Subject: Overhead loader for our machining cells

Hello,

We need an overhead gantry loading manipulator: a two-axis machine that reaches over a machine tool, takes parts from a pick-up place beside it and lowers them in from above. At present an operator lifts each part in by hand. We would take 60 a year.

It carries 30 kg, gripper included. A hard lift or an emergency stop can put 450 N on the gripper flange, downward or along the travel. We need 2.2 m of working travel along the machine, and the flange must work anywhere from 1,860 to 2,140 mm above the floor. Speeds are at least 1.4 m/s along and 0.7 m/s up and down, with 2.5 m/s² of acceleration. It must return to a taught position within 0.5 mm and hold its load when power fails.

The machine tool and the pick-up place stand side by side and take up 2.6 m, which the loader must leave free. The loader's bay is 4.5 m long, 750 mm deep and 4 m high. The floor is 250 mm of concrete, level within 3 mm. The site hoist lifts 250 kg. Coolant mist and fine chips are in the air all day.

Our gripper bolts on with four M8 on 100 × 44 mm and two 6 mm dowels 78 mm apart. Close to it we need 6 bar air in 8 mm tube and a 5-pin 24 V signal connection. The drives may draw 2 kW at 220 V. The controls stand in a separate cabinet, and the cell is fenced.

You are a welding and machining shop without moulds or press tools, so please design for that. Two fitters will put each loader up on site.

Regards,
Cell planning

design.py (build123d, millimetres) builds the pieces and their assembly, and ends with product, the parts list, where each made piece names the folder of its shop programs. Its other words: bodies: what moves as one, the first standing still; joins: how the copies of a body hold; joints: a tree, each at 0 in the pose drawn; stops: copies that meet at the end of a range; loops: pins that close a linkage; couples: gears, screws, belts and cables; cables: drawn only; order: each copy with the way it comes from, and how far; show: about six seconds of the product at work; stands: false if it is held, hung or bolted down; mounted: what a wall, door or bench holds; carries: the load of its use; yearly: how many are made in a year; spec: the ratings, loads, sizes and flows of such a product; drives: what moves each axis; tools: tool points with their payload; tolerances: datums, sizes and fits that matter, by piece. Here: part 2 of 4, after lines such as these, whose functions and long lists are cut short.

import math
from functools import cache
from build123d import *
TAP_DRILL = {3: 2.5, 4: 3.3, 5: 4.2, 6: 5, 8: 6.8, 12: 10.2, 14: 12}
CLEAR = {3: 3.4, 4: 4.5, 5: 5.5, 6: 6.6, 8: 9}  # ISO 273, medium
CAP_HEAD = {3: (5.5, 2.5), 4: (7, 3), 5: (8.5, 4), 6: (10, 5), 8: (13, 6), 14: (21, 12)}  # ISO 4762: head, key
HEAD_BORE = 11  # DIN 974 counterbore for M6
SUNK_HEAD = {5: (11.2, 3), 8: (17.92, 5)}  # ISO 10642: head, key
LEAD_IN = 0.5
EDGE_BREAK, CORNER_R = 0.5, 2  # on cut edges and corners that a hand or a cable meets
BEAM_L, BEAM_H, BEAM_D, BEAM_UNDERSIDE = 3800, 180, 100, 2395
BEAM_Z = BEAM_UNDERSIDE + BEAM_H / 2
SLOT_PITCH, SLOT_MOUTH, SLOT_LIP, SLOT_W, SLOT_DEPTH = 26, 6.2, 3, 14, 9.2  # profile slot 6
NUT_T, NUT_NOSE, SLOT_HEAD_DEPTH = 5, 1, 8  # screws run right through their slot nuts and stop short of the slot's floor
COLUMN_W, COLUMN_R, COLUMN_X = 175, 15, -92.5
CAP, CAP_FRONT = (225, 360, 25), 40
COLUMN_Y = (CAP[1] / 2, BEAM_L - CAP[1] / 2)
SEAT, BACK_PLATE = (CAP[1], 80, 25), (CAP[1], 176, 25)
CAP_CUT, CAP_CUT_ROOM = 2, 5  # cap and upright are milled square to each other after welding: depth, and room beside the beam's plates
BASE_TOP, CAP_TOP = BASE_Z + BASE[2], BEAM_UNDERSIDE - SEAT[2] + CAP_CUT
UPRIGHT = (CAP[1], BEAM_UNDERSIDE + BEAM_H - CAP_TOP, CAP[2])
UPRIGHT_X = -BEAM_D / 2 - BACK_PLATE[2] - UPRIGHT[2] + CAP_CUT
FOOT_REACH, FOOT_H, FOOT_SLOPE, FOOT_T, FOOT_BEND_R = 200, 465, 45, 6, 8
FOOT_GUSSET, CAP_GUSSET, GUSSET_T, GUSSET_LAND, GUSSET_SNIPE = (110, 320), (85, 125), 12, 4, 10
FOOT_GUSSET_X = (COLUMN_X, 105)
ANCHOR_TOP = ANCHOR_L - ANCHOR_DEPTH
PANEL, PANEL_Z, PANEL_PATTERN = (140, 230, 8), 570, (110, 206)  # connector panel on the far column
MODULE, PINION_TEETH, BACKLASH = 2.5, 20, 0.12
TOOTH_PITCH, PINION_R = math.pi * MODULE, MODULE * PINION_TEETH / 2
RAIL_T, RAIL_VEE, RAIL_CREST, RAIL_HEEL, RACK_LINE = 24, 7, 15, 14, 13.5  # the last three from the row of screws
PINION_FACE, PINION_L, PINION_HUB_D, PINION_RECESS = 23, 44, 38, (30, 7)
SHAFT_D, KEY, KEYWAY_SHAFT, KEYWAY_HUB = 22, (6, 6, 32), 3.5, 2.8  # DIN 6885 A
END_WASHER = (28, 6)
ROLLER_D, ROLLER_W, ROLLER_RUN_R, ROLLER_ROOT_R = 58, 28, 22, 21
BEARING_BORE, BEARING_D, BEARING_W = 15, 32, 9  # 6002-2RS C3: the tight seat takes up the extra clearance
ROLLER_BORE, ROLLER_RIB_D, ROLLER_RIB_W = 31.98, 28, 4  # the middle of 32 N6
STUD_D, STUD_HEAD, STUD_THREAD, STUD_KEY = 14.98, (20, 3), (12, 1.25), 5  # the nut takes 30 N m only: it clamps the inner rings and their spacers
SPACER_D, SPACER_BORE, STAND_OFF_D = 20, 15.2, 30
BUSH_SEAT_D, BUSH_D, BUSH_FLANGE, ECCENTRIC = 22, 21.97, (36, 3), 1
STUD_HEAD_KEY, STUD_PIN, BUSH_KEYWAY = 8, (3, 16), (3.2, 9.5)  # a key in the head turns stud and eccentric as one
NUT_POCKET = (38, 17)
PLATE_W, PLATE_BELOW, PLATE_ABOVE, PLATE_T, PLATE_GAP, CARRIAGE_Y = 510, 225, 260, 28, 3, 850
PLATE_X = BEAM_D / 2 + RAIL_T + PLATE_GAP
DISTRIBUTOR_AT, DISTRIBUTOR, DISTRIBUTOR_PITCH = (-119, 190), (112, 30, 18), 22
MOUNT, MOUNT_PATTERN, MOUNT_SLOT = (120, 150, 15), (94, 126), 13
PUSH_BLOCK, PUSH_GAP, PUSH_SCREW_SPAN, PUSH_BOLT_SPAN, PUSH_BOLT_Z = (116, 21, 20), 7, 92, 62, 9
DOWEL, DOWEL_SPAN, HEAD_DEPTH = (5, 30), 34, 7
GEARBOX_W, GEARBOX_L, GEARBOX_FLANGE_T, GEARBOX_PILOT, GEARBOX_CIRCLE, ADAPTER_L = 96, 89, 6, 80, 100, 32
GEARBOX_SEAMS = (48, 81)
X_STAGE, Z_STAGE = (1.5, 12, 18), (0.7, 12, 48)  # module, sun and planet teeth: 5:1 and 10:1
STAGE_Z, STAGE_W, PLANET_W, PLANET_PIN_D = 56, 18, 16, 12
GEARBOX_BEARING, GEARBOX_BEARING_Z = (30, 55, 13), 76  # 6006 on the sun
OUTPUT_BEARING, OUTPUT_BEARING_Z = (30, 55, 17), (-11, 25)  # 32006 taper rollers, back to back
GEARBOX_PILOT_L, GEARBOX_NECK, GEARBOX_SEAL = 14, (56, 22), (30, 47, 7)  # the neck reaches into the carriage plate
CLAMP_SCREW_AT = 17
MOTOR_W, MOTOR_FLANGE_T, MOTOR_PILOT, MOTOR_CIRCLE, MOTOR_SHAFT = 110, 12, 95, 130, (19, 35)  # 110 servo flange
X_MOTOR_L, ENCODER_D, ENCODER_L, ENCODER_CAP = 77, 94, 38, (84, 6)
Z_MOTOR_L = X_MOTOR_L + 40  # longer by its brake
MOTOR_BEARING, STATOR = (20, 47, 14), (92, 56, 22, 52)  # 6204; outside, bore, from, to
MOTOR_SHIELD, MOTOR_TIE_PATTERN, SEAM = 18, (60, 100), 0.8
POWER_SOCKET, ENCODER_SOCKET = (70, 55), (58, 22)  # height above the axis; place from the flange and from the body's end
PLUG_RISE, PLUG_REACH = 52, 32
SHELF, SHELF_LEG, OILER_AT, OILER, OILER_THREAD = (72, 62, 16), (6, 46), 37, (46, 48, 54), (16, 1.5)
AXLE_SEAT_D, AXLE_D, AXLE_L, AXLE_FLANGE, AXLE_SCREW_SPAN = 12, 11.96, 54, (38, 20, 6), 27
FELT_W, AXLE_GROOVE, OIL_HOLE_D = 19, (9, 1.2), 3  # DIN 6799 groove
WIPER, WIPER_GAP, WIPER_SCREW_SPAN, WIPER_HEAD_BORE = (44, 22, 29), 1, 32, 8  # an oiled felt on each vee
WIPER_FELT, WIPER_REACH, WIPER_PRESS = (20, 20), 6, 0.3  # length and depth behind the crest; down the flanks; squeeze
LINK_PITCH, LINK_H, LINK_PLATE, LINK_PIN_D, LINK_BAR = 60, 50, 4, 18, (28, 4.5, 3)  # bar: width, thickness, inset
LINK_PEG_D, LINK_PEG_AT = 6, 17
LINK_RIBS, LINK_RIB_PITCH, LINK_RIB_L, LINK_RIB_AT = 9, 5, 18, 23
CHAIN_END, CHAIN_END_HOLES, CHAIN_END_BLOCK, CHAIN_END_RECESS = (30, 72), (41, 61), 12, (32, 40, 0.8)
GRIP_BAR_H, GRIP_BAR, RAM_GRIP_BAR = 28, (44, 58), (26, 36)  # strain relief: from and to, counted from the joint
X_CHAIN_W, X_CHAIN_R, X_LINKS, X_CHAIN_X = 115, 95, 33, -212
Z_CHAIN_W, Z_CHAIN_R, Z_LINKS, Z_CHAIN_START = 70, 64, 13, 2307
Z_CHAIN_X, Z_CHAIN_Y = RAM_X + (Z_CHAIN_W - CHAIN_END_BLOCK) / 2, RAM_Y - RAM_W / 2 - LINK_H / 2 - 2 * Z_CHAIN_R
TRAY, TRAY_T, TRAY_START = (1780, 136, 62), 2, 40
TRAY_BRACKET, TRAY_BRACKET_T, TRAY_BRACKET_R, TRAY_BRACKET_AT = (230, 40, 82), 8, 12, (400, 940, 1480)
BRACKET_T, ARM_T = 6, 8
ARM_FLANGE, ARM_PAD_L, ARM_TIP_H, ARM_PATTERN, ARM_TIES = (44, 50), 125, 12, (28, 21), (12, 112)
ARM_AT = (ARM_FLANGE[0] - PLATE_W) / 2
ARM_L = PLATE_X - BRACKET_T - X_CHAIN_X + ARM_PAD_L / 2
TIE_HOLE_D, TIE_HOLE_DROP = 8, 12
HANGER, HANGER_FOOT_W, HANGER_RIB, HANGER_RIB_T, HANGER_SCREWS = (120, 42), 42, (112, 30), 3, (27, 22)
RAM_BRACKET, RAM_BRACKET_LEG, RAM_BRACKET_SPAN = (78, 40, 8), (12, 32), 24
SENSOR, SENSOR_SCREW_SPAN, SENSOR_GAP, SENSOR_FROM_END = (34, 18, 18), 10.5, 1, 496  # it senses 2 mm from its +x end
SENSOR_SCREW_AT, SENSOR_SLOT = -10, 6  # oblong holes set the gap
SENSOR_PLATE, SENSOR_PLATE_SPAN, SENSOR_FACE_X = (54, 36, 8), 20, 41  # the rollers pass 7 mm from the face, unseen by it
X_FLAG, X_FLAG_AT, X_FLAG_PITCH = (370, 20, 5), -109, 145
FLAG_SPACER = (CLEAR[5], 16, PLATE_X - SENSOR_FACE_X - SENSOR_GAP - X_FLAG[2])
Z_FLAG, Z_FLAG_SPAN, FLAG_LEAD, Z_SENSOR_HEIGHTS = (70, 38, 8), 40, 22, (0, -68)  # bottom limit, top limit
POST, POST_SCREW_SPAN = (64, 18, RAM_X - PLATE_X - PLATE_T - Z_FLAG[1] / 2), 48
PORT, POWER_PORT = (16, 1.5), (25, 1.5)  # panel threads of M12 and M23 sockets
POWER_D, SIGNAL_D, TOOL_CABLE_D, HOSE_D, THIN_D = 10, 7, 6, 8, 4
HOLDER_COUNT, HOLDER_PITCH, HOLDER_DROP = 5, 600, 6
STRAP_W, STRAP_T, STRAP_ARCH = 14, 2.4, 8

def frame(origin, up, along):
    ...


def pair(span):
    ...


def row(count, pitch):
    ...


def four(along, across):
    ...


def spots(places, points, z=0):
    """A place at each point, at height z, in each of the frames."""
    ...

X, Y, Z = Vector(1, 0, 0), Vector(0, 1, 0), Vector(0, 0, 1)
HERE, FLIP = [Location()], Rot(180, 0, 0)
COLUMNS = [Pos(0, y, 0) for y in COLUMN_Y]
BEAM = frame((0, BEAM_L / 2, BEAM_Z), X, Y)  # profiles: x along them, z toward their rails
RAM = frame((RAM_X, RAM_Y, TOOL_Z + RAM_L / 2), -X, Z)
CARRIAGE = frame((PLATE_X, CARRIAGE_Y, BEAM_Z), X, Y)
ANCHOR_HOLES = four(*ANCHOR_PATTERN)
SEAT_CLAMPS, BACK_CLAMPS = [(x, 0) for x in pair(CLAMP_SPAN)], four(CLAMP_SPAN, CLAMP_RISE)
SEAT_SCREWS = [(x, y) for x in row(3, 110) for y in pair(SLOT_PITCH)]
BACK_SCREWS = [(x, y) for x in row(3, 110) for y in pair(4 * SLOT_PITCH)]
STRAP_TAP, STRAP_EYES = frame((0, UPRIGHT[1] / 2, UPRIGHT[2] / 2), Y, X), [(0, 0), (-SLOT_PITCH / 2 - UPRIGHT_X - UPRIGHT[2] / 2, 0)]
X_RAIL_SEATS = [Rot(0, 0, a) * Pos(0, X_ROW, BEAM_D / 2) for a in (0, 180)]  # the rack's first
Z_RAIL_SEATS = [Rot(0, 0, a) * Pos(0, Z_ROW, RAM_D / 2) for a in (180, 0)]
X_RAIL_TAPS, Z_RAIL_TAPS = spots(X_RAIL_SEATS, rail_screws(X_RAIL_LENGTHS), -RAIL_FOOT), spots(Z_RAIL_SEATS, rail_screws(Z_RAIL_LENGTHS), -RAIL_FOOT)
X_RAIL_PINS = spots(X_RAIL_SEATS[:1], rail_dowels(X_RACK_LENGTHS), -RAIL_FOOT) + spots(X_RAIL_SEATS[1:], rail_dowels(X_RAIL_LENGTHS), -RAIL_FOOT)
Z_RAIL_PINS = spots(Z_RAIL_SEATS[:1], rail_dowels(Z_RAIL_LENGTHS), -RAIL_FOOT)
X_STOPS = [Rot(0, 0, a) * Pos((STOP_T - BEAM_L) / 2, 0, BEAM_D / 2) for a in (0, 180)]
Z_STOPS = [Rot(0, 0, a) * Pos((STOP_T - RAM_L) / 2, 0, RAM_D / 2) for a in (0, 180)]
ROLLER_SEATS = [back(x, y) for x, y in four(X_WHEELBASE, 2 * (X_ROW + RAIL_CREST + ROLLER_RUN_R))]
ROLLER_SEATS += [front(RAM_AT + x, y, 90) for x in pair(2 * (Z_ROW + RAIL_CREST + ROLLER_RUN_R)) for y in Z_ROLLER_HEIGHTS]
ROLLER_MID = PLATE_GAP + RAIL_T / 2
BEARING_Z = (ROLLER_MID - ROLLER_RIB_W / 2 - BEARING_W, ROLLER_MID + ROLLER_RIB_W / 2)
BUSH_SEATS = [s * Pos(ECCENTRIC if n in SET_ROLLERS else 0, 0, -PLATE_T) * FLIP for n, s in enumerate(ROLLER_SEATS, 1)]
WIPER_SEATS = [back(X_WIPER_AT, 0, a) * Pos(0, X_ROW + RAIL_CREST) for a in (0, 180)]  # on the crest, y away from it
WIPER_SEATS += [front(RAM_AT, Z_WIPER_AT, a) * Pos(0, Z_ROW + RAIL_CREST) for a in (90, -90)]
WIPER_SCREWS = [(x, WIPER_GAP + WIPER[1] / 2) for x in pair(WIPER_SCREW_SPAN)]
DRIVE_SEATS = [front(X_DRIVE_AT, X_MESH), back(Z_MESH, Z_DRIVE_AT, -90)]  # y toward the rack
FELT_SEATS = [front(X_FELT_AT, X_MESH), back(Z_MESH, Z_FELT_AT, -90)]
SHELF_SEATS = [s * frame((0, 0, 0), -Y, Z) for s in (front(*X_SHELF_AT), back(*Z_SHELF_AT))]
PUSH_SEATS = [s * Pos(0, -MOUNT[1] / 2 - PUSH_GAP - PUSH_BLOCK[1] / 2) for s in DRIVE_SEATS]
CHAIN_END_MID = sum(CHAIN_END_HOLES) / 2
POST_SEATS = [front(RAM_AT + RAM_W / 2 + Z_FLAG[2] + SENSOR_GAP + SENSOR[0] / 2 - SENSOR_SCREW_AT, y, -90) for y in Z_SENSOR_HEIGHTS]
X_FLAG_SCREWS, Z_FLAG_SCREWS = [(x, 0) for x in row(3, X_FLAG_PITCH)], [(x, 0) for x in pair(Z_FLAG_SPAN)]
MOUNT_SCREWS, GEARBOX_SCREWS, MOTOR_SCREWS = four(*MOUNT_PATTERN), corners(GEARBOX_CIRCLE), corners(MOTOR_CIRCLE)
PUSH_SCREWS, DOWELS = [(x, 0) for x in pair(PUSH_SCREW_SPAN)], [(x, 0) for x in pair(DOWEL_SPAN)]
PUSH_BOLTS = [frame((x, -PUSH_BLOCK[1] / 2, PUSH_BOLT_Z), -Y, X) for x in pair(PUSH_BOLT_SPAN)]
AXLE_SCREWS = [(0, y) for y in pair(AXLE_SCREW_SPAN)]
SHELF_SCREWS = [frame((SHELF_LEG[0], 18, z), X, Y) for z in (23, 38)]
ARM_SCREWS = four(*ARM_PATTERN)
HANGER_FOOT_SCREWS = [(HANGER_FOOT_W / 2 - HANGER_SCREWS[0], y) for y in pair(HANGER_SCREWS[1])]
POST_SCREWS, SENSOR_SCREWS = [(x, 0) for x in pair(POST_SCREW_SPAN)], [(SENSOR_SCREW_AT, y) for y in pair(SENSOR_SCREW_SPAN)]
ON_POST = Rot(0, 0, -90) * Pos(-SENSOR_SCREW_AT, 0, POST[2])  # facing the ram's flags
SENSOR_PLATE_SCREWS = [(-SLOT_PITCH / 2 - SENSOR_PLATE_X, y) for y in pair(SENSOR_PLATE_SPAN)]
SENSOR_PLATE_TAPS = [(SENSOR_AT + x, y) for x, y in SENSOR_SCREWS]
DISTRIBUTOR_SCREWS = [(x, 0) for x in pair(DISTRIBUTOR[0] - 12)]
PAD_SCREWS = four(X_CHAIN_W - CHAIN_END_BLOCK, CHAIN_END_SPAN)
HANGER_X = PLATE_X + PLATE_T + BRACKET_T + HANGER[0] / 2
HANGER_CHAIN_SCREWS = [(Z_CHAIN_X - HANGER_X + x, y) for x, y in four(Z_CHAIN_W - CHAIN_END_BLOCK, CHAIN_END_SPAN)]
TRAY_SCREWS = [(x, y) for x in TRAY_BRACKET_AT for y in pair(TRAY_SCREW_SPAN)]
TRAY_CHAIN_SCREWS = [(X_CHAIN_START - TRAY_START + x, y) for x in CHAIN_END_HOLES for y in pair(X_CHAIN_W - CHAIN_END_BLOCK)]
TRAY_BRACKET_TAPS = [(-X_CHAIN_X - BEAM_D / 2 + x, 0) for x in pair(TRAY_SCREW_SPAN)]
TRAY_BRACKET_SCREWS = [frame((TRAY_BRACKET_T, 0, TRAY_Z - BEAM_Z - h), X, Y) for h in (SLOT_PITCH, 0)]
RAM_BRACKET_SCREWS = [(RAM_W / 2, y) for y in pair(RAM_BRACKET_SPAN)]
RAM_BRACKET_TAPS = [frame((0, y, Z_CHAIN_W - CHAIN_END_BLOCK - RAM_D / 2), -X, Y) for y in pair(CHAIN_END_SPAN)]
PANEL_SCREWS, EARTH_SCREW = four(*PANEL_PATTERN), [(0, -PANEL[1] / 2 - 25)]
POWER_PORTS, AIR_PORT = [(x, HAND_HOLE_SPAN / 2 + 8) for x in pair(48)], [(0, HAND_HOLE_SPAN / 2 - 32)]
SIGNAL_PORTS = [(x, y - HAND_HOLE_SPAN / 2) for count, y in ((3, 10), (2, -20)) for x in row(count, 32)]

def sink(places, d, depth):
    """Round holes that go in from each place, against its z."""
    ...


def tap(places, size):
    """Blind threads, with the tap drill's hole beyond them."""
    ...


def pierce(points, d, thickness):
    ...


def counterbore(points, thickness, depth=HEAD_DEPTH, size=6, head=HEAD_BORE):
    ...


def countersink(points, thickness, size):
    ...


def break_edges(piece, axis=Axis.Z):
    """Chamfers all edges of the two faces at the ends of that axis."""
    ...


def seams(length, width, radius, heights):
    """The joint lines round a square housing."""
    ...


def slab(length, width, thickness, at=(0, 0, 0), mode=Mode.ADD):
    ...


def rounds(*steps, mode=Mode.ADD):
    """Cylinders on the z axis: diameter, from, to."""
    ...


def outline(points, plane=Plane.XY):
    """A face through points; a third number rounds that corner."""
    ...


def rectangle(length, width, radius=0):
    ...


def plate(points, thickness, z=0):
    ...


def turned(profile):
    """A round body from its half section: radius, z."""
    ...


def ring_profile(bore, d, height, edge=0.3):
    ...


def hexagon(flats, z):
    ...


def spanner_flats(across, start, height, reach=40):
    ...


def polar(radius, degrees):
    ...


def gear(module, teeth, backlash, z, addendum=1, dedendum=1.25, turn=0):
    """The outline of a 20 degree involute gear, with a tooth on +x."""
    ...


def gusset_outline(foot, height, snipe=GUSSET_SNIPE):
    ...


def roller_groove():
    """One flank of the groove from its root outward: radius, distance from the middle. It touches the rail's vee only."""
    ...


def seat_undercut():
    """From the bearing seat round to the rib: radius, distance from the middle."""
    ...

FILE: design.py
@cache
def make_roller():
    bore, side = ROLLER_BORE / 2, ROLLER_W / 2
    half = roller_groove() + [(ROLLER_D / 2, side), (bore + LEAD_IN, side), (bore, side - LEAD_IN), *seat_undercut(), (ROLLER_RIB_D / 2, ROLLER_RIB_W / 2)]
    with BuildPart() as roller:
        turned(half + [(r, -z, *corner) for r, z, *corner in half[::-1]])
    return roller.part


STUD_L = BEARING_Z[1] + BEARING_W + PLATE_T
STUD_SHANK_L = STUD_L - NUT_POCKET[1] + BUSH_FLANGE[1] - 2
STUD_RELIEF, STUD_SOCKET = (10, 3), (5, 7)  # diameter and width; depth of each hexagon and of its pilot
STUD_PIN_HOLE = frame((STUD_D / 2, 0, STUD_SHANK_L - 2 * STUD_PIN[0]), X, Y)
STUD_PIN_PROUD = 1.6


@cache
def make_roller_stud():
    head, shank, thread, relief = STUD_HEAD[0] / 2, STUD_D / 2, STUD_THREAD[0] / 2, STUD_RELIEF[0] / 2
    with BuildPart() as stud:
        turned([(0, -STUD_HEAD[1]), (head - LEAD_IN, -STUD_HEAD[1]), (head, LEAD_IN - STUD_HEAD[1]), (head, 0), (shank, 0),
                (shank, STUD_SHANK_L - LEAD_IN), (shank - LEAD_IN, STUD_SHANK_L), (relief, STUD_SHANK_L), (relief, STUD_SHANK_L + STUD_RELIEF[1]),
                (thread, STUD_SHANK_L + STUD_RELIEF[1]), (thread, STUD_L - 1), (thread - 1, STUD_L), (0, STUD_L)])
        sink([Pos(0, 0, STUD_L)], STUD_KEY + 0.1, STUD_SOCKET[1])
        extrude(hexagon(STUD_KEY, STUD_L), -STUD_SOCKET[0], mode=Mode.SUBTRACT)
        sink([Pos(0, 0, -STUD_HEAD[1]) * FLIP], STUD_HEAD_KEY + 0.1, STUD_SOCKET[1])
        extrude(hexagon(STUD_HEAD_KEY, -STUD_HEAD[1]), STUD_SOCKET[0], mode=Mode.SUBTRACT)
        sink([STUD_PIN_HOLE], STUD_PIN[0], STUD_PIN[1])
    return stud.part


@cache
def make_bearing_spacer():
    with BuildPart() as spacer:
        turned(ring_profile(SPACER_BORE, SPACER_D, ROLLER_RIB_W))
    return spacer.part


@cache
def make_stand_off():  # its step bears on the inner ring alone
    with BuildPart() as ring:
        rounds((STAND_OFF_D, 0, BEARING_Z[0] - 1), (SPACER_D, 0, BEARING_Z[0]))
        pierce([(0, 0)], SPACER_BORE, BEARING_Z[0])
    return ring.part


BUSH_L = PLATE_T - NUT_POCKET[1] - 0.5


def bush_with_bore(offset):
    with BuildPart() as bush:
        rounds((BUSH_D, -BUSH_L, 0))
        chamfer(bush.edges().sort_by(Axis.Z)[0], LEAD_IN)
        rounds((BUSH_FLANGE[0], 0, BUSH_FLANGE[1]))
        sink([Pos(-offset, 0, BUSH_FLANGE[1])], BEARING_BORE, BUSH_FLANGE[1] + BUSH_L)
    return bush.part


@cache
def make_datum_bush():
    return bush_with_bore(0)


@cache
def make_eccentric_bush():
    """The stud's pin turns it, which moves the roller into the rail. The key holds it there while the nut, on the other side, clamps it."""
    width, reach = BUSH_KEYWAY
    with BuildPart() as bush:
        add(bush_with_bore(ECCENTRIC))
        slab(reach, width, BUSH_L + BUSH_FLANGE[1], (reach / 2 - ECCENTRIC, 0, -BUSH_L), Mode.SUBTRACT)
    return bush.part


# Drives

@cache
def make_gearbox_plate():
    with BuildPart() as mount:
        slab(*MOUNT)
        pierce([(0, 0)], GEARBOX_PILOT, MOUNT[2])
        chamfer(mount.edges().filter_by(GeomType.CIRCLE).sort_by(Axis.Z)[-1], LEAD_IN)
        pierce(GEARBOX_SCREWS, CLEAR[6], MOUNT[2])
        sink(spots([FLIP], GEARBOX_SCREWS), HEAD_BORE, HEAD_DEPTH)
        with BuildSketch():
            with Locations(*MOUNT_SCREWS):
                SlotOverall(MOUNT_SLOT, CLEAR[8], rotation=90)  # to set the mesh
        extrude(amount=MOUNT[2], mode=Mode.SUBTRACT)
    return mount.part


MOUNT_NOTCH, MOUNT_NOTCH_D = [(0, MOUNT[1] / 2)], NUT_POCKET[0] + MOUNT_SLOT - CLEAR[8] + 2


@cache
def make_notched_gearbox_plate():  # leaves the nut and bush of the roller beside it free
    with BuildPart() as mount:
        add(make_gearbox_plate())
        pierce(MOUNT_NOTCH, MOUNT_NOTCH_D, MOUNT[2])
    return mount.part


@cache
def make_push_block():
    with BuildPart() as block:
        slab(*PUSH_BLOCK)
        counterbore(PUSH_SCREWS, PUSH_BLOCK[2])
        pierce(DOWELS, DOWEL[0], PUSH_BLOCK[2])
        sink(PUSH_BOLTS, 8, PUSH_BLOCK[1])
    return block.part


@cache
def make_pinion():
    with BuildPart() as pinion:
        rounds((PINION_HUB_D, 0, PINION_L))
        rounds((SHAFT_D, 0, PINION_L), mode=Mode.SUBTRACT)
        chamfer(pinion.edges().group_by(Axis.Z)[-1], LEAD_IN)
        extrude(gear(MODULE, PINION_TEETH, BACKLASH, 0), PINION_FACE, dir=Z)
        rounds((SHAFT_D, 0, PINION_FACE), (PINION_RECESS[0], 0, PINION_RECESS[1]), mode=Mode.SUBTRACT)
        slab(SHAFT_D / 2 + KEYWAY_HUB, KEY[0], PINION_L, ((SHAFT_D / 2 + KEYWAY_HUB) / 2, 0, 0), Mode.SUBTRACT)
    return pinion.part


@cache
def make_end_washer():
    with BuildPart() as washer:
        turned(ring_profile(CLEAR[8], *END_WASHER))
        countersink([(0, 0)], END_WASHER[1], 8)
    return washer.part


def ratio(stage):
    return 2 + 2 * stage[2] / stage[1]


def planet_centres(stage):
    return [polar(stage[0] * (stage[1] + stage[2]) / 2, a) for a in (0, 120, 240)]


PINION_Z = -PLATE_T - PLATE_GAP - PINION_FACE
SHAFT_SHOULDER = PINION_Z + PINION_L - MOUNT[2]
SHAFT_END = PINION_Z + PINION_RECESS[1] + 1 - MOUNT[2]
KEY_SEAT = frame((SHAFT_D / 2 - KEYWAY_SHAFT, 0, (SHAFT_SHOULDER + SHAFT_END) / 2), X, Z)
MOTOR_Z = GEARBOX_L + ADAPTER_L


@cache
def make_gearbox_housing(stage):
    """Bought planetary gearbox, from its output flange toward the motor. The ring gear is cut in the housing."""
    module, sun, planet = stage
    ring = sun + 2 * planet
    bearings = [(OUTPUT_BEARING, z) for z in OUTPUT_BEARING_Z] + [(GEARBOX_BEARING, GEARBOX_BEARING_Z)]
    seats = [(d, z, z + width) for (_, d, width), z in bearings]
    with BuildPart() as housing:
        plate(rectangle(GEARBOX_W, GEARBOX_W, 10), GEARBOX_L)
        rounds((GEARBOX_PILOT - 0.02, -GEARBOX_PILOT_L, 0), (GEARBOX_NECK[0], -GEARBOX_NECK[1], 0))
        with BuildSketch(Plane.XY.offset(GEARBOX_FLANGE_T)):
            with Locations(*four(GEARBOX_W, GEARBOX_W)):
                RectangleRounded(41, 41, 8)
        extrude(amount=15, mode=Mode.SUBTRACT)
        seams(GEARBOX_W, GEARBOX_W, 10, GEARBOX_SEAMS)
        pierce(GEARBOX_SCREWS, CLEAR[6], GEARBOX_FLANGE_T)
        rounds((GEARBOX_SEAL[1], -GEARBOX_NECK[1], GEARBOX_L), (70, 43, STAGE_Z - 1), *seats, mode=Mode.SUBTRACT)
        extrude(gear(module, ring, -0.1, STAGE_Z - 1, 1.1, 0.6, 180 / ring), STAGE_W + 2, dir=Z, mode=Mode.SUBTRACT)
    return housing.part


@cache
def make_gearbox_adapter():
    with BuildPart() as adapter:
        plate(rectangle(MOTOR_W, MOTOR_W, 5), ADAPTER_L)
        rounds((50, 0, ADAPTER_L), (60, 3, ADAPTER_L), (MOTOR_PILOT, ADAPTER_L - 4, ADAPTER_L), mode=Mode.SUBTRACT)
        tap(spots(HERE, MOTOR_SCREWS, ADAPTER_L), 8)
        with BuildSketch(Plane(frame((-MOTOR_W / 2, -CLAMP_SCREW_AT, ADAPTER_L / 2), X, Y))):  # the plug over the clamp screw
            Circle(6)
            Circle(5, mode=Mode.SUBTRACT)
            RegularPolygon(2.5, 6, major_radius=False)
        extrude(amount=3, mode=Mode.SUBTRACT)
    return adapter.part


@cache
def make_key():
    with BuildPart() as key:
        with BuildSketch():
            SlotOverall(KEY[2], KEY[0])
        extrude(amount=KEY[1])
    return key.part


@cache
def make_carrier(stage):
    with BuildPart() as carrier:
        rounds((SHAFT_D, SHAFT_END, SHAFT_SHOULDER))
        chamfer(carrier.edges().sort_by(Axis.Z)[0], 2 * LEAD_IN)
        rounds((GEARBOX_BEARING[0] - 0.04, SHAFT_SHOULDER, 44), (36, 42.05, 44), (66, 44, STAGE_Z - 0.1))
        with Locations(*planet_centres(stage)):
            rounds((PLANET_PIN_D, STAGE_Z - 1, STAGE_Z + STAGE_W), (PLANET_PIN_D + 8, STAGE_Z + PLANET_W + 0.1, STAGE_Z + STAGE_W + 0.5))
        add(KEY_SEAT * make_key(), mode=Mode.SUBTRACT)
        tap([Pos(0, 0, SHAFT_END) * FLIP], 8)
    return carrier.part


@cache
def make_planet(stage):  # its needle cage is left out
    with BuildPart() as planet:
        extrude(gear(stage[0], stage[2], 0.1, 0, 0.75), PLANET_W, dir=Z)
        pierce([(0, 0)], PLANET_PIN_D + 0.06, PLANET_W)
    return planet.part


CLAMP_SCREW = frame((CLAMP_SCREW_AT, -10, GEARBOX_L + ADAPTER_L / 2), -Y, X)


@cache
def make_sun(stage):  # with the slit hub that clamps the motor shaft
    collar = GEARBOX_L + ADAPTER_L / 2
    with BuildPart() as sun:
        extrude(gear(stage[0], stage[1], 0.1, STAGE_Z, 0.9), STAGE_W + 1.5, dir=Z)
        rounds((GEARBOX_BEARING[0] - 0.04, STAGE_Z + STAGE_W + 1.5, collar), (35, GEARBOX_L + 0.05, GEARBOX_L + 3), (50, collar - 8, collar + 8))
        rounds((MOTOR_SHAFT[0], MOTOR_Z - MOTOR_SHAFT[1] - 1, MOTOR_Z), mode=Mode.SUBTRACT)
        slab(30, 1.5, 30, (15, 0, GEARBOX_L + 4), Mode.SUBTRACT)
        sink([CLAMP_SCREW * FLIP], HEAD_BORE, 20)
        sink([CLAMP_SCREW], CLEAR[6], 10)
        sink([CLAMP_SCREW], 6, 35)
    return sun.part


def motor_bearing_z(length):
    return (0, length - MOTOR_BEARING[2] - 2)


@cache
def make_motor_case(length):
    """Bought AC servo, from its flange rearward, with its two M23 sockets on +y."""
    _, seat, width = MOTOR_BEARING
    end = length + ENCODER_L
    with BuildPart() as case:
        plate(rectangle(MOTOR_W, MOTOR_W, 5), length)
        with BuildSketch(Plane.XY.offset(MOTOR_FLANGE_T)):
            with Locations(*four(MOTOR_W, MOTOR_W)):
                RectangleRounded(35, 35, 8)
        extrude(amount=length, mode=Mode.SUBTRACT)
        seams(MOTOR_W, MOTOR_W, 5, (MOTOR_SHIELD, length - MOTOR_SHIELD))
        with BuildSketch(Plane.XY.offset(length)):  # heads of the M4 tie screws
            with Locations(*four(*MOTOR_TIE_PATTERN)):
                Circle(CAP_HEAD[4][0] / 2)
                RegularPolygon(CAP_HEAD[4][1] / 2, 6, major_radius=False, mode=Mode.SUBTRACT)
        extrude(amount=4)
        pierce(MOTOR_SCREWS, CLEAR[8], MOTOR_FLANGE_T)
        rounds((MOTOR_PILOT - 0.02, -3, 0))
        plate(rectangle(ENCODER_D, ENCODER_D, 28), ENCODER_L, length)
        for (height, at), start in ((POWER_SOCKET, 0), (ENCODER_SOCKET, length)):
            with Locations(frame((0, height, start + at), Y, X)):
                slab(30, 30, 14, (0, 0, -20))
                rounds((26, -6, 0), (23, 0, 10))
        rounds((21, -3, end), (STATOR[0], width + 1, length - width - 3), (78, length + 2, end), mode=Mode.SUBTRACT)
        rounds(*[(seat, z, z + width) for z in motor_bearing_z(length)], (40, width, length - width), mode=Mode.SUBTRACT)
        with PolarLocations(31, 3):  # posts for the encoder board
            rounds((7, length + 2, length + 20))
    return case.part


@cache
def make_stator():  # twelve slots with their end windings
    outside, bore, start, end = STATOR
    with BuildPart() as stator:
        with BuildSketch(Plane.XY.offset(start)):
            Circle(outside / 2)
            Circle(bore / 2, mode=Mode.SUBTRACT)
            with PolarLocations(bore / 2 + 4, 12):
                Rectangle(12, 3, mode=Mode.SUBTRACT)
        extrude(amount=end - start)
        for z in (start - 6, end):
            turned([(r, z + h) for r, h in ring_profile(bore + 4, outside - 8, 6, 2)])
    return stator.part


@cache
def make_rotor(length):  # shaft, magnets and the encoder's disc
    journal, _, width = MOTOR_BEARING
    with BuildPart() as rotor:
        rounds((MOTOR_SHAFT[0], -MOTOR_SHAFT[1], -3))
        chamfer(rotor.edges().sort_by(Axis.Z)[0], 2 * LEAD_IN)
        rounds((journal - 0.04, -3, length), (25, width + 0.05, length - width - 2.05), (STATOR[1] - 1.5, *STATOR[2:]), (10, length, length + 16), (44, length + 15, length + 17))
        if length > X_MOTOR_L:
            rounds((72, 66, 70))  # brake disc
    return rotor.part


@cache
def make_brake():  # counter plate, armature and coil body round the rotor's disc
    with BuildPart() as brake:
        rounds((STATOR[0], 61, 99))
        rounds((28, 61, 99), (75, 65.9, 70.1), mode=Mode.SUBTRACT)
    return brake.part


@cache
def make_encoder_board():  # read head below; processor, line driver and plug above
    with BuildPart() as board:
        rounds((72, 0, 1.6))
        slab(8, 8, 2, (-17, 0, -2))
        slab(12, 12, 1.5, (0, 0, 1.6))
        slab(5, 6, 1.5, (16, -8, 1.6))
        slab(18, 6, 6, (0, 24, 1.6))
    return board.part


@cache
def make_encoder_cap():
    with BuildPart() as cap:
        rounds((ENCODER_CAP[0], 0, ENCODER_CAP[1]))
        fillet(cap.edges().sort_by(Axis.Z)[-1], 3)
        rounds((78, -3, 0))
        rounds((73, -3, 3), mode=Mode.SUBTRACT)
    return cap.part


# Oiling

def angle(size, leg):
    """An angle with its heel on the y axis: the long leg lies along x, the short one stands up."""
    slab(*size, (size[0] / 2, 0, 0))
    slab(leg[0], size[1], leg[1], (leg[0] / 2, 0, 0))


@cache
def make_oiler_shelf():
    with BuildPart() as shelf:
        angle(SHELF, SHELF_LEG)
        pierce([(OILER_AT, 0)], OILER_THREAD[0], SHELF[2])
        sink(SHELF_SCREWS, CLEAR[5], SHELF_LEG[0])
    return shelf.part


OILER_NOZZLE, OILER_LID, OILER_KNOB = 58, 6, (10, 9)


@cache
def make_oiler():
    with BuildPart() as oiler:
        plate(rectangle(*OILER[:2], 8), OILER[2])
        rounds((30, OILER[2], OILER[2] + 3), (OILER_THREAD[0], -SHELF[2], 0), (14, -42, -SHELF[2]), (10, -OILER_NOZZLE, -42))
        rounds((OILER_KNOB[0], OILER[2], OILER[2] + OILER_KNOB[1]))
        seams(*OILER[:2], 8, [OILER[2] - OILER_LID])
        extrude(hexagon(12, -50), 6)
        slab(OILER[0] - 8, OILER[1] - 8, OILER[2] - 6, (0, 0, 3), Mode.SUBTRACT)
        rounds((4, -OILER_NOZZLE, 3), mode=Mode.SUBTRACT)
    return oiler.part


FELT_Z = -PLATE_T - PLATE_GAP - FELT_W
CLIP_Z, OIL_HOLE_Z = FELT_Z - 0.2 - AXLE_GROOVE[1], FELT_Z + FELT_W / 2
OIL_WAY_DEPTH, ELBOW_THREAD_L = AXLE_FLANGE[2] - OIL_HOLE_Z + 2.5, 8


@cache
def make_felt_axle():
    r, groove = AXLE_D / 2, AXLE_GROOVE[0] / 2
    top = Pos(0, 0, AXLE_FLANGE[2])
    with BuildPart() as axle:
        turned([(0, -AXLE_L), (r - LEAD_IN, -AXLE_L), (r, LEAD_IN - AXLE_L), (r, CLIP_Z), (groove, CLIP_Z), (groove, CLIP_Z + AXLE_GROOVE[1]),
                (r, CLIP_Z + AXLE_GROOVE[1]), (r, 0), (0, 0)])
        rounds((AXLE_FLANGE[0], 0, AXLE_FLANGE[2]))
        spanner_flats(AXLE_FLANGE[1], 0, AXLE_FLANGE[2])
        pierce(AXLE_SCREWS, CLEAR[4], AXLE_FLANGE[2])
        sink([top], TAP_DRILL[6], OIL_WAY_DEPTH)  # oil way
        sink([top], 6, ELBOW_THREAD_L)
        sink([frame((r, 0, OIL_HOLE_Z), X, Y)], OIL_HOLE_D, r)
    return axle.part


@cache
def make_felt_pinion():
    with BuildPart() as felt:
        extrude(gear(MODULE, PINION_TEETH, 0.2, 0), FELT_W, dir=Z)
        rounds((20, 0, FELT_W + PLATE_GAP - 0.2))
        pierce([(0, 0)], AXLE_SEAT_D + 0.05, FELT_W + PLATE_GAP)
    return felt.part


@cache
def make_wiper_housing():
    (length, depth), rear = WIPER_FELT, WIPER_GAP + WIPER[1]
    with BuildPart() as housing:
        slab(*WIPER, (0, WIPER_GAP + WIPER[1] / 2, 0))
        fillet(housing.edges().filter_by(Axis.Z), 3)
        slab(length, depth, RAIL_T, (0, depth / 2, PLATE_GAP), Mode.SUBTRACT)
        counterbore(WIPER_SCREWS, WIPER[2], HEAD_DEPTH, 4, WIPER_HEAD_BORE)
        sink([frame((0, rear, ROLLER_MID), Y, X)], OIL_HOLE_D, rear - depth)  # for the oil can
    return housing.part


@cache
def make_wiper_felt():  # it bears on both flanks and the crest
    length, depth = WIPER_FELT
    crest = RAIL_T / 2 - RAIL_VEE
    half = [(depth, RAIL_T / 2), (-WIPER_REACH, RAIL_T / 2), (-WIPER_REACH, crest + WIPER_REACH - WIPER_PRESS), (-WIPER_PRESS, crest)]
    section = [(y, ROLLER_MID + z) for y, z in half] + [(y, ROLLER_MID - z) for y, z in half[::-1]]
    with BuildPart() as felt:
        extrude(outline(section, Plane.YZ), length / 2, both=True)
    return felt.part


ELBOW_RISE, ELBOW_REACH = 15, 18


@cache
def make_oil_elbow():
    with BuildPart() as elbow:
        extrude(hexagon(10, 0), 6)
        rounds((6, -5, 0), (9, 6, ELBOW_RISE + 6))
        with Locations(frame((0, 0, ELBOW_RISE), Y, X)):
            rounds((8.5, 0, ELBOW_REACH - 2), (10, ELBOW_REACH - 2, ELBOW_REACH))
            rounds((4, 0, ELBOW_REACH), mode=Mode.SUBTRACT)
        rounds((2.5, -5, ELBOW_RISE), mode=Mode.SUBTRACT)
    return elbow.part


# Drag chains and their brackets. A link runs along x from its bore to its pin, and curls toward +y.

def chain_plates(width, radius, bore=None, pin=None, start=0, end=0):
    """Side plates: the outer ones reach from a bore at x = bore to end, the inner ones from start to a pin at x = pin."""
    face = width / 2
    for side in (1, -1):
        for at, reach, level, thickness in ((bore, end, face, LINK_PLATE), (pin, start, face - LINK_PLATE - 0.2, LINK_PLATE - 0.2)):
            if at is not None:
                extrude(chain_plate_outline(at, reach, radius, side * level), thickness, dir=-side * Z)
        if bore is not None:
            sink([frame((bore, 0, side * face), side * Z, X)], LINK_PIN_D + 0.2, LINK_PLATE)
            extrude(peg_pocket(bore, radius, side * (face - LINK_PLATE)), LINK_PLATE / 2, dir=side * Z, mode=Mode.SUBTRACT)
        if pin is not None:
            with Locations(frame((pin, 0, 0), side * Z, X)):
                rounds((LINK_PIN_D, face - 2 * LINK_PLATE, face))
            with Locations(frame((pin + LINK_PEG_AT, 0, 0), side * Z, X)):
                rounds((LINK_PEG_D, face - 2 * LINK_PLATE, face - LINK_PLATE / 2 - 0.3))


def fullest_bend(radius):
    return math.degrees(2 * math.asin(LINK_PITCH / 2 / radius))


def peg_pocket(eye, radius, z):
    """The neighbour's peg stops in it when the chain is straight, so that the free run carries itself."""
    with BuildSketch(Plane.XY.offset(z)) as sketch:
        with BuildLine():
            swing = CenterArc((eye, 0), LINK_PEG_AT, -fullest_bend(radius), fullest_bend(radius))
        SlotArc(swing, LINK_PEG_D + 0.1)
    return sketch.sketch


def chain_plate_outline(eye, neighbour, radius, z):
    """Its shoulder stops the next link just past the chain's bend radius."""
    r, way = LINK_H / 2, math.copysign(1, neighbour - eye)
    with BuildSketch(Plane.XY.offset(z)) as sketch:
        Polygon(*[(eye, -r), (neighbour - 7 * way, -r), (neighbour - 7 * way, r), (eye, r)][:: int(way)], align=None)
        with Locations((eye, 0)):
            Circle(r)
        with Locations(Pos(neighbour, 0) * Rot(0, 0, way * fullest_bend(radius)) * Pos(way * LINK_PITCH / 2, 0)):
            SlotCenterToCenter(LINK_PITCH, LINK_H + 0.8, mode=Mode.SUBTRACT)
    return sketch.sketch


@cache
def make_chain_link(width, radius, ribbed=False):
    bar, thickness, inset = LINK_BAR
    with BuildPart() as link:
        chain_plates(width, radius, bore=0, end=LINK_PITCH, pin=LINK_PITCH, start=0)
        for z in (-width / 2, width / 2 - 2 * LINK_PLATE):
            slab(8, LINK_H, 2 * LINK_PLATE, (LINK_PITCH / 2, 0, z))
        with Locations(*[(LINK_PITCH / 2, y) for y in pair(LINK_H - 2 * inset - thickness)]):
            Box(bar, thickness, width - 4 * LINK_PLATE - 0.4)
            Box(bar - 8, thickness, width - 3 * LINK_PLATE)
        if ribbed:
            with Locations(*[(LINK_RIB_AT, y, z) for y in row(LINK_RIBS, LINK_RIB_PITCH) for z in pair(width)]):
                Box(LINK_RIB_L, LINK_RIB_PITCH / 2, 2 * SEAM, mode=Mode.SUBTRACT)
    return link.part


def chain_end_holes(width, way):
    return [frame((way * x, LINK_H / 2, z), Y, X) for z in pair(width - CHAIN_END_BLOCK) for x in CHAIN_END_HOLES]


RAM_END_GRIP = 22


@cache
def make_chain_end(width, radius, way, lines, on_ram=False):
    """End link, its joint at the origin: way 1 has the bores, way -1 the pins.

    A split bar grips the lines. The end on the ram has counterbored holes, the others M5 inserts.
    """
    (near, far), (start, stop) = CHAIN_END, RAM_GRIP_BAR if on_ram else GRIP_BAR
    with BuildPart() as end:
        chain_plates(width, radius, **({"bore": 0, "end": far} if way > 0 else {"pin": 0, "start": -far}))
        for z in (-width / 2, width / 2 - CHAIN_END_BLOCK):
            slab(far - near, LINK_H, CHAIN_END_BLOCK, (way * (near + far) / 2, 0, z))
        for z in (-width / 2, width / 2 - CHAIN_END_RECESS[2]):
            slab(*CHAIN_END_RECESS, (way * (near + far) / 2, 0, z), Mode.SUBTRACT)
        with BuildSketch(Plane.YZ.offset(way * start)):  # the bar's two halves are drawn as one
            Rectangle(GRIP_BAR_H, width - CHAIN_END_BLOCK)
            for y, z, d in lines:
                with Locations((y, z)):
                    Circle(d / 2, mode=Mode.SUBTRACT)
        extrude(amount=way * (stop - start))
        if on_ram:
            sink(chain_end_holes(width, way), CLEAR[5], LINK_H)
            sink(chain_end_holes(width, way), 9, LINK_H - RAM_END_GRIP)
        else:
            sink(chain_end_holes(width, way), 5, LINK_H)
    return end.part


@cache
def make_chain_tray():
    (length, width, height), t = TRAY, TRAY_T
    half = [(width / 2, 0, 2 * t), (width / 2, height), (width / 2 - t, height), (width / 2 - t, t, t)]
    with BuildPart() as tray:
        extrude(outline(half + [(-p[0], *p[1:]) for p in half[::-1]], Plane.YZ), length, dir=X)
        cut = tray.faces().filter_by(Axis.X) + tray.faces().group_by(Axis.Z)[-1]
        chamfer(cut.edges(), EDGE_BREAK)
        pierce(TRAY_SCREWS + TRAY_CHAIN_SCREWS, CLEAR[5], t)
    return tray.part

@cache
def make_tray_bracket():
    (length, width, height), t, r = TRAY_BRACKET, TRAY_BRACKET_T, TRAY_BRACKET_R
    with BuildPart() as bracket:
        extrude(outline([(0, 0, r + t), (length, 0), (length, t), (t, t, r), (t, height), (0, height)], Plane.XZ), width / 2, both=True)
        pierce(TRAY_BRACKET_TAPS, 5, t)
        sink(TRAY_BRACKET_SCREWS, CLEAR[6], t)
    return bracket.part


@cache
def make_arm_flange():
    with BuildPart() as flange:
        plate(rectangle(*ARM_FLANGE, CORNER_R), BRACKET_T)
        pierce(ARM_SCREWS, CLEAR[6], BRACKET_T)
    return flange.part


ARM_OUTLINE = [(0, 0), (0, -ARM_FLANGE[1]), (ARM_L, -ARM_TIP_H), (ARM_L, -BRACKET_T), (ARM_L - ARM_PAD_L, -BRACKET_T), (ARM_L - ARM_PAD_L, 0)]
TIE_HOLES = [(x, -TIE_HOLE_DROP) for x in ARM_TIES]


@cache
def make_arm_web():
    with BuildPart() as web:
        plate(ARM_OUTLINE, ARM_T)
        break_edges(web)
        pierce(TIE_HOLES, TIE_HOLE_D, ARM_T)
    return web.part


@cache
def make_arm_pad():
    with BuildPart() as pad:
        plate(rectangle(ARM_PAD_L, ARM_FLANGE[0], CORNER_R), BRACKET_T)
        pierce(PAD_SCREWS, 6, BRACKET_T)
    return pad.part


@cache
def make_hanger_foot():
    with BuildPart() as foot:
        plate(rectangle(HANGER_FOOT_W, HANGER[1], CORNER_R), BRACKET_T)
        pierce(HANGER_FOOT_SCREWS, CLEAR[6], BRACKET_T)
    return foot.part


@cache
def make_hanger_strip():
    with BuildPart() as strip:
        plate(rectangle(*HANGER, CORNER_R), BRACKET_T)
        pierce(HANGER_CHAIN_SCREWS, 6, BRACKET_T)
    return strip.part


HANGER_RIB_OUTLINE = gusset_outline(*HANGER_RIB, snipe=5)


@cache
def make_hanger_rib():
    with BuildPart() as rib:
        plate(HANGER_RIB_OUTLINE, HANGER_RIB_T)
    return rib.part


@cache
def make_ram_bracket():
    with BuildPart() as bracket:
        angle(RAM_BRACKET, RAM_BRACKET_LEG)
        pierce(RAM_BRACKET_SCREWS, CLEAR[6], RAM_BRACKET[2])
        sink(RAM_BRACKET_TAPS, 5, RAM_BRACKET_LEG[0])
    return bracket.part


# Sensors and connections

@cache
def make_sensor_plate():
    with BuildPart() as carrier:
        plate(rectangle(*SENSOR_PLATE[:2], CORNER_R), SENSOR_PLATE[2])
        pierce(SENSOR_PLATE_SCREWS, CLEAR[6], SENSOR_PLATE[2])
        pierce(SENSOR_PLATE_TAPS, 3, SENSOR_PLATE[2])
    return carrier.part


@cache
def make_sensor_post():
    with BuildPart() as post:
        slab(*POST)
        counterbore(POST_SCREWS, POST[2])
        tap(spots([ON_POST], SENSOR_SCREWS), 3)
    return post.part


@cache
def make_carriage_flag():
    with BuildPart() as strip:
        plate(rectangle(*X_FLAG[:2], CORNER_R), X_FLAG[2])
        break_edges(strip)
        countersink(X_FLAG_SCREWS, X_FLAG[2], 5)
    return strip.part


@cache
def make_flag_spacer():
    with BuildPart() as spacer:
        turned(ring_profile(*FLAG_SPACER, LEAD_IN))
    return spacer.part


@cache
def make_ram_flag():
    with BuildPart() as strip:
        plate(rectangle(*Z_FLAG[:2], CORNER_R), Z_FLAG[2])
        countersink(Z_FLAG_SCREWS, Z_FLAG[2], 5)
    return strip.part


@cache
def make_sensor():
    with BuildPart() as sensor:
        plate(rectangle(*SENSOR[:2], 1.5), SENSOR[2])
        with BuildSketch():
            with Locations(*SENSOR_SCREWS):
                SlotOverall(SENSOR_SLOT, CLEAR[3])
        extrude(amount=SENSOR[2], mode=Mode.SUBTRACT)
    return sensor.part


PANEL_R = 6


@cache
def make_connector_panel():
    with BuildPart() as panel:
        plate(rectangle(*PANEL[:2], PANEL_R), PANEL[2])
        pierce(PANEL_SCREWS, CLEAR[6], PANEL[2])
        pierce(POWER_PORTS, POWER_PORT[0], PANEL[2])
        pierce(SIGNAL_PORTS + AIR_PORT, PORT[0], PANEL[2])
    return panel.part


SOCKET_TAIL, SOCKET_FLOOR = 12, 6
POWER_PIN_D, POWER_PIN_RECESS, INLET_KEY = 2, 4, (2, 1.4)
M23, M12 = (POWER_PORT[0], 30, 23, 24, 19), (PORT[0], 19, 15, 14, 11)  # panel thread, flats, nose, height, mouth


def bulkhead(thread, flats, nose, height, mouth):
    """The shell of a panel socket or coupling, screwed in from the front."""
    with BuildPart() as shell:
        extrude(hexagon(flats, 0), 5)
        rounds((thread, -SOCKET_TAIL, 0), (nose, 5, height))
        rounds((mouth, SOCKET_FLOOR, height), mode=Mode.SUBTRACT)
    return shell.part


@cache
def make_socket(shell, poles, keys=1):  # poles and keyways differ, so that no plug fits another socket of the panel
    *_, height, mouth = shell
    insert = mouth - 3
    with BuildPart() as socket:
        add(bulkhead(*shell))
        with BuildSketch(Plane.XY.offset(SOCKET_FLOOR)):  # the contacts stand on one circle
            Circle(insert / 2)
            with PolarLocations(insert / 3, poles, 180 / poles):
                Circle(insert / 20, mode=Mode.SUBTRACT)
            with PolarLocations(insert / 2, keys):
                Rectangle(1.4, 1.4, mode=Mode.SUBTRACT)
        extrude(amount=height - SOCKET_FLOOR - 1)
    return socket.part


@cache
def make_power_inlet(poles, keys=1):  # male, so that the live lead from the cabinet ends in shrouded contacts
    *_, height, mouth = M23
    insert = mouth - 3
    with BuildPart() as inlet:
        add(bulkhead(*M23))
        with BuildSketch(Plane.XY.offset(SOCKET_FLOOR)):  # the pins stand on one circle
            with PolarLocations(insert / 3, poles, 180 / poles):
                Circle(POWER_PIN_D / 2)
            with PolarLocations(mouth / 2, keys):
                Rectangle(*INLET_KEY)
        extrude(amount=height - SOCKET_FLOOR - POWER_PIN_RECESS)
    return inlet.part


@cache
def make_air_coupling():
    with BuildPart() as coupling:
        add(bulkhead(PORT[0], 19, 14, 16, HOSE_D))
        rounds((HOSE_D, -SOCKET_TAIL, -2), (6, -2, SOCKET_FLOOR), mode=Mode.SUBTRACT)
    return coupling.part


@cache
def make_motor_plug():
    """Angled M23 plug: coupling nut, ribbed barrel, and an elbow toward +x."""
    bend = 16
    with BuildPart() as plug:
        with BuildLine(Plane.XZ) as neck:
            FilletPolyline((0, 12), (0, PLUG_RISE), (PLUG_REACH - 8, PLUG_RISE), radius=bend)
        with BuildSketch(Plane.XY.offset(12)):
            Circle(11)
        sweep(path=neck.line)
        rounds((28, 0, 16), *[(26, z, z + 2.5) for z in (20, 25, 30)])
        with Locations(frame((0, 0, PLUG_RISE), X, Y)):
            rounds((18, PLUG_REACH - 9, PLUG_REACH))
        rounds((23, 0, 11), mode=Mode.SUBTRACT)
    return plug.part


DISTRIBUTOR_PORTS, SIGNAL_PLUG_L = [(x, 0) for x in row(4, DISTRIBUTOR_PITCH)], 38


@cache
def make_distributor():
    with BuildPart() as box:
        plate(rectangle(*DISTRIBUTOR[:2], 5), DISTRIBUTOR[2])
        pierce(DISTRIBUTOR_SCREWS, CLEAR[4], DISTRIBUTOR[2])
        sink(spots(HERE, DISTRIBUTOR_PORTS, DISTRIBUTOR[2]), 12, 9)
    return box.part


@cache
def make_signal_plug():
    with BuildPart() as plug:
        turned([(0, -8), (6, -8), (6, 0), (7.5, 0), (7.5, 10), (6.5, 11), (6.5, 26), (4.5, SIGNAL_PLUG_L), (0, SIGNAL_PLUG_L)])
    return plug.part


@cache
def make_grommet(hole, bore, length, barbed=True):  # tight in its hole; the barb springs out behind the wall
    with BuildPart() as grommet:
        rounds((hole + 0.4, -length, 0), (hole + 3, 0, 2))
        if barbed:
            turned([(0, -length - 2), (hole / 2 - 0.5, -length - 2), (hole / 2 + 0.7, -length), (0, -length)])
        rounds((bore, -length - 2, 2), mode=Mode.SUBTRACT)
    return grommet.part


@cache
def make_cable_tie():
    """Closed through a hole in the arm and round the two cables on its edge."""
    low = TIE_HOLE_D / 2 - TIE_HOLE_DROP - 0.5
    loop = [*[(x, low, 1) for x in pair(ARM_T + 2)], (10, 2, 4), (8, 8, 3), (-4, 11.5, 4), (-12, 7, 4)]
    with BuildPart() as tie:
        with BuildSketch():
            add(outline(loop))
            offset(amount=1)
            add(outline(loop), mode=Mode.SUBTRACT)
        extrude(amount=1.8, both=True)
    return tie.part


@cache
def make_earth_strap():  # it bridges the paint between column and beam
    span, eye = STRAP_EYES[1][0], STRAP_W / 2 + 2
    with BuildPart() as strap:
        with BuildSketch(Plane.XZ):
            with BuildLine():
                for z in (0, STRAP_T):
                    ThreePointArc((eye, z), (span / 2, z + STRAP_ARCH), (span - eye, z))
                for root, tip in ((eye, -eye), (span - eye, span + eye)):
                    Polyline((root, 0), (tip, 0), (tip, STRAP_T), (root, STRAP_T))
            make_face()
        extrude(amount=STRAP_W / 2, both=True)
        pierce(STRAP_EYES, CLEAR[6], STRAP_T)
    return strap.part


@cache
def make_cable_holder():  # its sprung foot grips the lips of a slot
    with BuildPart() as holder:
        slab(14, 10, 2)
        slab(8, 10, HOLDER_DROP + 4)
        slab(SLOT_MOUTH - 0.2, 10, SLOT_LIP, (0, 0, -SLOT_LIP))
        slab(10, 10, 2, (0, 0, -SLOT_LIP - 2))
        sink([frame((0, 5, HOLDER_DROP), Y, X)], THIN_D + 0.6, 10)
    return holder.part


# Standard parts

@cache
def make_screw(d, length):  # ISO 4762
    head, key = CAP_HEAD[d]
    with BuildPart() as screw:
        turned([(0, -length), (d / 2 - 0.4, -length), (d / 2, 0.4 - length), (d / 2, 0), (head / 2, 0), (head / 2, 0.9 * d), (0.45 * head, d), (0, d)])
        extrude(hexagon(key, d), -0.55 * d, mode=Mode.SUBTRACT)
    return screw.part


@cache
def make_sunk_screw(d, length):  # ISO 10642
    head, key = SUNK_HEAD[d]
    with BuildPart() as screw:
        turned([(0, -length), (0.4 * d, -length), (d / 2, 0.1 * d - length), (d / 2, (d - head) / 2), (head / 2, 0), (0, 0)])
        extrude(hexagon(key, 0), -0.44 * d, mode=Mode.SUBTRACT)
    return screw.part


@cache
def make_button_screw():  # ISO 7380 M5 x 8
    with BuildPart() as screw:
        turned([(0, -8), (2, -8), (2.5, -7.5), (2.5, 0), (4.75, 0), (4.75, 0.4), (3.6, 2, 3), (1.9, 2.75), (0, 2.75)])
        extrude(hexagon(3, 2.75), -2, mode=Mode.SUBTRACT)
    return screw.part


@cache
def make_push_bolt():  # ISO 4017 M8 x 35
    with BuildPart() as bolt:
        extrude(hexagon(13, 0), 5.3)
        rounds((8, -35, 0))
    return bolt.part


@cache
def make_nut(d, flats, height):
    with BuildPart() as nut:
        extrude(hexagon(flats, 0), height)
        edge = 0.05 * flats
        revolve(outline([(d / 2, 0), (0.48 * flats, 0), (0.6 * flats, edge), (0.6 * flats, height - edge), (0.48 * flats, height), (d / 2, height)], Plane.XZ), Axis.Z, mode=Mode.INTERSECT)
    return nut.part


@cache
def make_ring(bore, d, height, edge=0.1):
    """Washers, bearing rings and shaft seals."""
    with BuildPart() as ring:  # balls, cages and lips are left out
        turned(ring_profile(bore, d, height, edge))
    return ring.part


@cache
def make_anchor():  # drawn down to the floor; the length that is bonded in it is left off
    with BuildPart() as anchor:
        rounds((20, -ANCHOR_TOP, 0))
    return anchor.part


@cache
def make_dowel(d, length):  # ISO 2338
    with BuildPart() as dowel:
        rounds((d, 0, length))
        chamfer(dowel.edges().filter_by(GeomType.CIRCLE), 0.1 * d)
    return dowel.part


@cache
def make_clip():  # DIN 6799 9
    with BuildPart() as clip:
        rounds((18.5, 0, 1.1))
        rounds((AXLE_GROOVE[0], 0, 1.1), mode=Mode.SUBTRACT)
        slab(10, 7.6, 1.1, (5, 0, 0), Mode.SUBTRACT)
    return clip.part


@cache
def make_slot_nut(d):  # slot 6, with its sprung ball
    half = [(2.9, NUT_NOSE), (2.9, 0), (6.6, 0), (6.6, -2.9), (4.5, -NUT_T)]
    with BuildPart() as nut:
        extrude(outline(half + [(-y, z) for y, z in half[::-1]], Plane.YZ.offset(-6)), 17, dir=X)
        with Locations((8.9, 0, -4.7)):
            Sphere(1.5)
        rounds((d, -NUT_T, NUT_NOSE), mode=Mode.SUBTRACT)
    return nut.part


# Where the pieces stand

def chain_pins(radius, links, end):
    """The pins of a drag chain that leaves (0, 0) along +x, turns on its bend radius, and comes back to (end, 2 radius)."""
    def pins_for(run):
        pins = [(k * LINK_PITCH, 0) for k in range(int(run // LINK_PITCH) + 1)]
        rest = run - pins[-1][0]
        t = math.atan2(radius, rest) + math.asin((LINK_PITCH**2 - rest**2 - 2 * radius**2) / (2 * radius * math.hypot(rest, radius)))
        while t <= math.pi:
            pins.append((run + radius * math.sin(t), radius * (1 - math.cos(t))))
            t += 2 * math.asin(LINK_PITCH / 2 / radius)
        first = pins[-1][0] - math.sqrt(LINK_PITCH**2 - (2 * radius - pins[-1][1]) ** 2)
        return (pins + [(first - k * LINK_PITCH, 2 * radius) for k in range(links)])[: links + 1]

    short, long = 0, links * LINK_PITCH
    while long - short > 1e-6:
        run = (short + long) / 2
        short, long = (run, long) if pins_for(run)[-1][0] < end else (short, run)
    return pins_for(short)


def chain_headings(pins):
    return [abs(math.degrees(math.atan2(b[1] - a[1], b[0] - a[0]))) for a, b in zip(pins, pins[1:])]


def chain_places(start, pins):
    """A place for each link, and last the moving end's."""
    return [start * Pos(*pin) * Rot(0, 0, heading) for pin, heading in zip(pins, chain_headings(pins) + [180])]


def mesh_turn(seat, rack):
    """The angle at which a pinion on that seat has a tooth in a gap of the rack."""
    gap = (seat.inverse() * rack).position.X
    return (90 - math.degrees(gap / PINION_R)) % (360 / PINION_TEETH)


def on(place, seats):
    return [place * seat for seat in seats]


def lifted(places, z):
    return [place * Pos(0, 0, z) for place in places]


def rib(x, y, z, outward, up=Z):
    """A gusset that stands on (x, y, z), centred there."""
    return frame((x, y, z), outward.cross(up), outward) * Pos(0, 0, -GUSSET_T / 2)


COLUMN_FRONT = COLUMN_X + COLUMN_W / 2
TUBES = [c * Pos(COLUMN_X, 0, BASE_TOP) for c in COLUMNS]
CHEEKS = [c * frame((COLUMN_FRONT, y, BASE_TOP), -Y, X) for c in COLUMNS for y in (FOOT_T - COLUMN_W / 2, COLUMN_W / 2)]
FOOT_GUSSETS = [rib(x, s * COLUMN_W / 2, BASE_TOP, s * Y) for x in FOOT_GUSSET_X for s in (-1, 1)]
FOOT_GUSSETS += [rib(COLUMN_FRONT - COLUMN_W, 0, BASE_TOP, -X), rib(COLUMN_FRONT + FOOT_REACH, 0, BASE_TOP, X)]
CAP_GUSSETS = [rib(COLUMN_X, s * COLUMN_W / 2, CAP_TOP - CAP[2], s * Y, -Z) for s in (-1, 1)] + [rib(UPRIGHT_X, 0, CAP_TOP, -X)]
ANCHORS = spots(COLUMNS, ANCHOR_HOLES)
SEATS = [frame((0, y, BEAM_UNDERSIDE), -Z, Y) for y in COLUMN_Y]
BACKS = [frame((-BEAM_D / 2, y, BEAM_Z), -X, Y) for y in COLUMN_Y]
SLEEVES = spots(SEATS, SEAT_CLAMPS, SEAT[2] + CAP[2] - CAP_CUT) + spots(BACKS, BACK_CLAMPS, BACK_PLATE[2] + UPRIGHT[2] - CAP_CUT)
SEAT_FIXINGS = spots(SEATS, SEAT_SCREWS) + spots(BACKS, BACK_SCREWS)
(X_RACK, X_RAIL), (Z_RACK, Z_RAIL) = on(BEAM, X_RAIL_SEATS), on(RAM, Z_RAIL_SEATS)
RAIL_TAPS, RAIL_PINS = on(BEAM, X_RAIL_TAPS) + on(RAM, Z_RAIL_TAPS), on(BEAM, X_RAIL_PINS) + on(RAM, Z_RAIL_PINS)
BEAM_STOPS, RAM_STOPS = on(BEAM, X_STOPS), on(RAM, Z_STOPS)
ROLLERS, DRIVES, FELTS, SHELVES, PUSHERS = (on(CARRIAGE, s) for s in (ROLLER_SEATS, DRIVE_SEATS, FELT_SEATS, SHELF_SEATS, PUSH_SEATS))
WIPERS, POSTS = on(CARRIAGE, WIPER_SEATS), on(CARRIAGE, POST_SEATS)
STUDS, BUSHES = [r * FLIP for r in lifted(ROLLERS, BEARING_Z[1] + BEARING_W)], on(CARRIAGE, lifted(BUSH_SEATS, -NUT_POCKET[1]))
STUD_WASHERS = [r * Pos(0, 0, NUT_POCKET[1] - PLATE_T - BUSH_FLANGE[1]) * FLIP for r in ROLLERS]
STAGES, MOTOR_LENGTHS = (X_STAGE, Z_STAGE), (X_MOTOR_L, Z_MOTOR_L)
TURNS = [mesh_turn(d, rack) for d, rack in zip(DRIVES, (X_RACK, Z_RACK))]
FELT_WHEELS = [f * Rot(0, 0, mesh_turn(f, rack)) * Pos(0, 0, FELT_Z) for f, rack in zip(FELTS, (X_RACK, Z_RACK))]
PINIONS = [d * Rot(0, 0, t) * Pos(0, 0, PINION_Z) for d, t in zip(DRIVES, TURNS)]
GEARBOXES = [d * Pos(0, 0, MOUNT[2]) * Rot(0, 0, a) for d, a in zip(DRIVES, (0, 90))]  # sockets upward
CARRIER_TURNS = [t - a for t, a in zip(TURNS, (0, 90))]
CARRIERS = [g * Rot(0, 0, t) for g, t in zip(GEARBOXES, CARRIER_TURNS)]
SUNS = [g * Rot(0, 0, t * ratio(s)) for g, t, s in zip(GEARBOXES, CARRIER_TURNS, STAGES)]
PLANET_RATIOS = [-(s[1] + 2 * s[2]) / s[2] for s in STAGES]
PLANETS = [[c * Pos(*at, STAGE_Z) * Rot(0, 0, 120 * k + 180 / s[2] + t * r) for k, at in enumerate(planet_centres(s))]
           for c, t, s, r in zip(CARRIERS, CARRIER_TURNS, STAGES, PLANET_RATIOS)]
MOTORS = lifted(GEARBOXES, MOTOR_Z)
MOTOR_PLUGS = [m * frame((0, height, start + at), Y, -Z) * Rot(0, 0, turn)
               for m, length, turns in zip(MOTORS, MOTOR_LENGTHS, ((0, 45), (-90, -90)))
               for (height, at), start, turn in zip((POWER_SOCKET, ENCODER_SOCKET), (0, length), turns)]
OILERS = [s * Pos(OILER_AT, 0) * FLIP for s in SHELVES]
ELBOWS = lifted(FELTS, AXLE_FLANGE[2])
ARM_Y, ARM_TOP = CARRIAGE_Y + ARM_AT, BEAM_Z + PLATE_ABOVE
ARM_WEB = frame((PLATE_X - BRACKET_T, ARM_Y - ARM_T / 2, ARM_TOP), Y, -X)
ARM_PAD = Pos(X_CHAIN_X, ARM_Y, ARM_TOP - BRACKET_T)
HANGER_STRIP = frame((HANGER_X, Z_CHAIN_Y - LINK_H / 2, Z_CHAIN_START + CHAIN_END_MID), -Y, X)
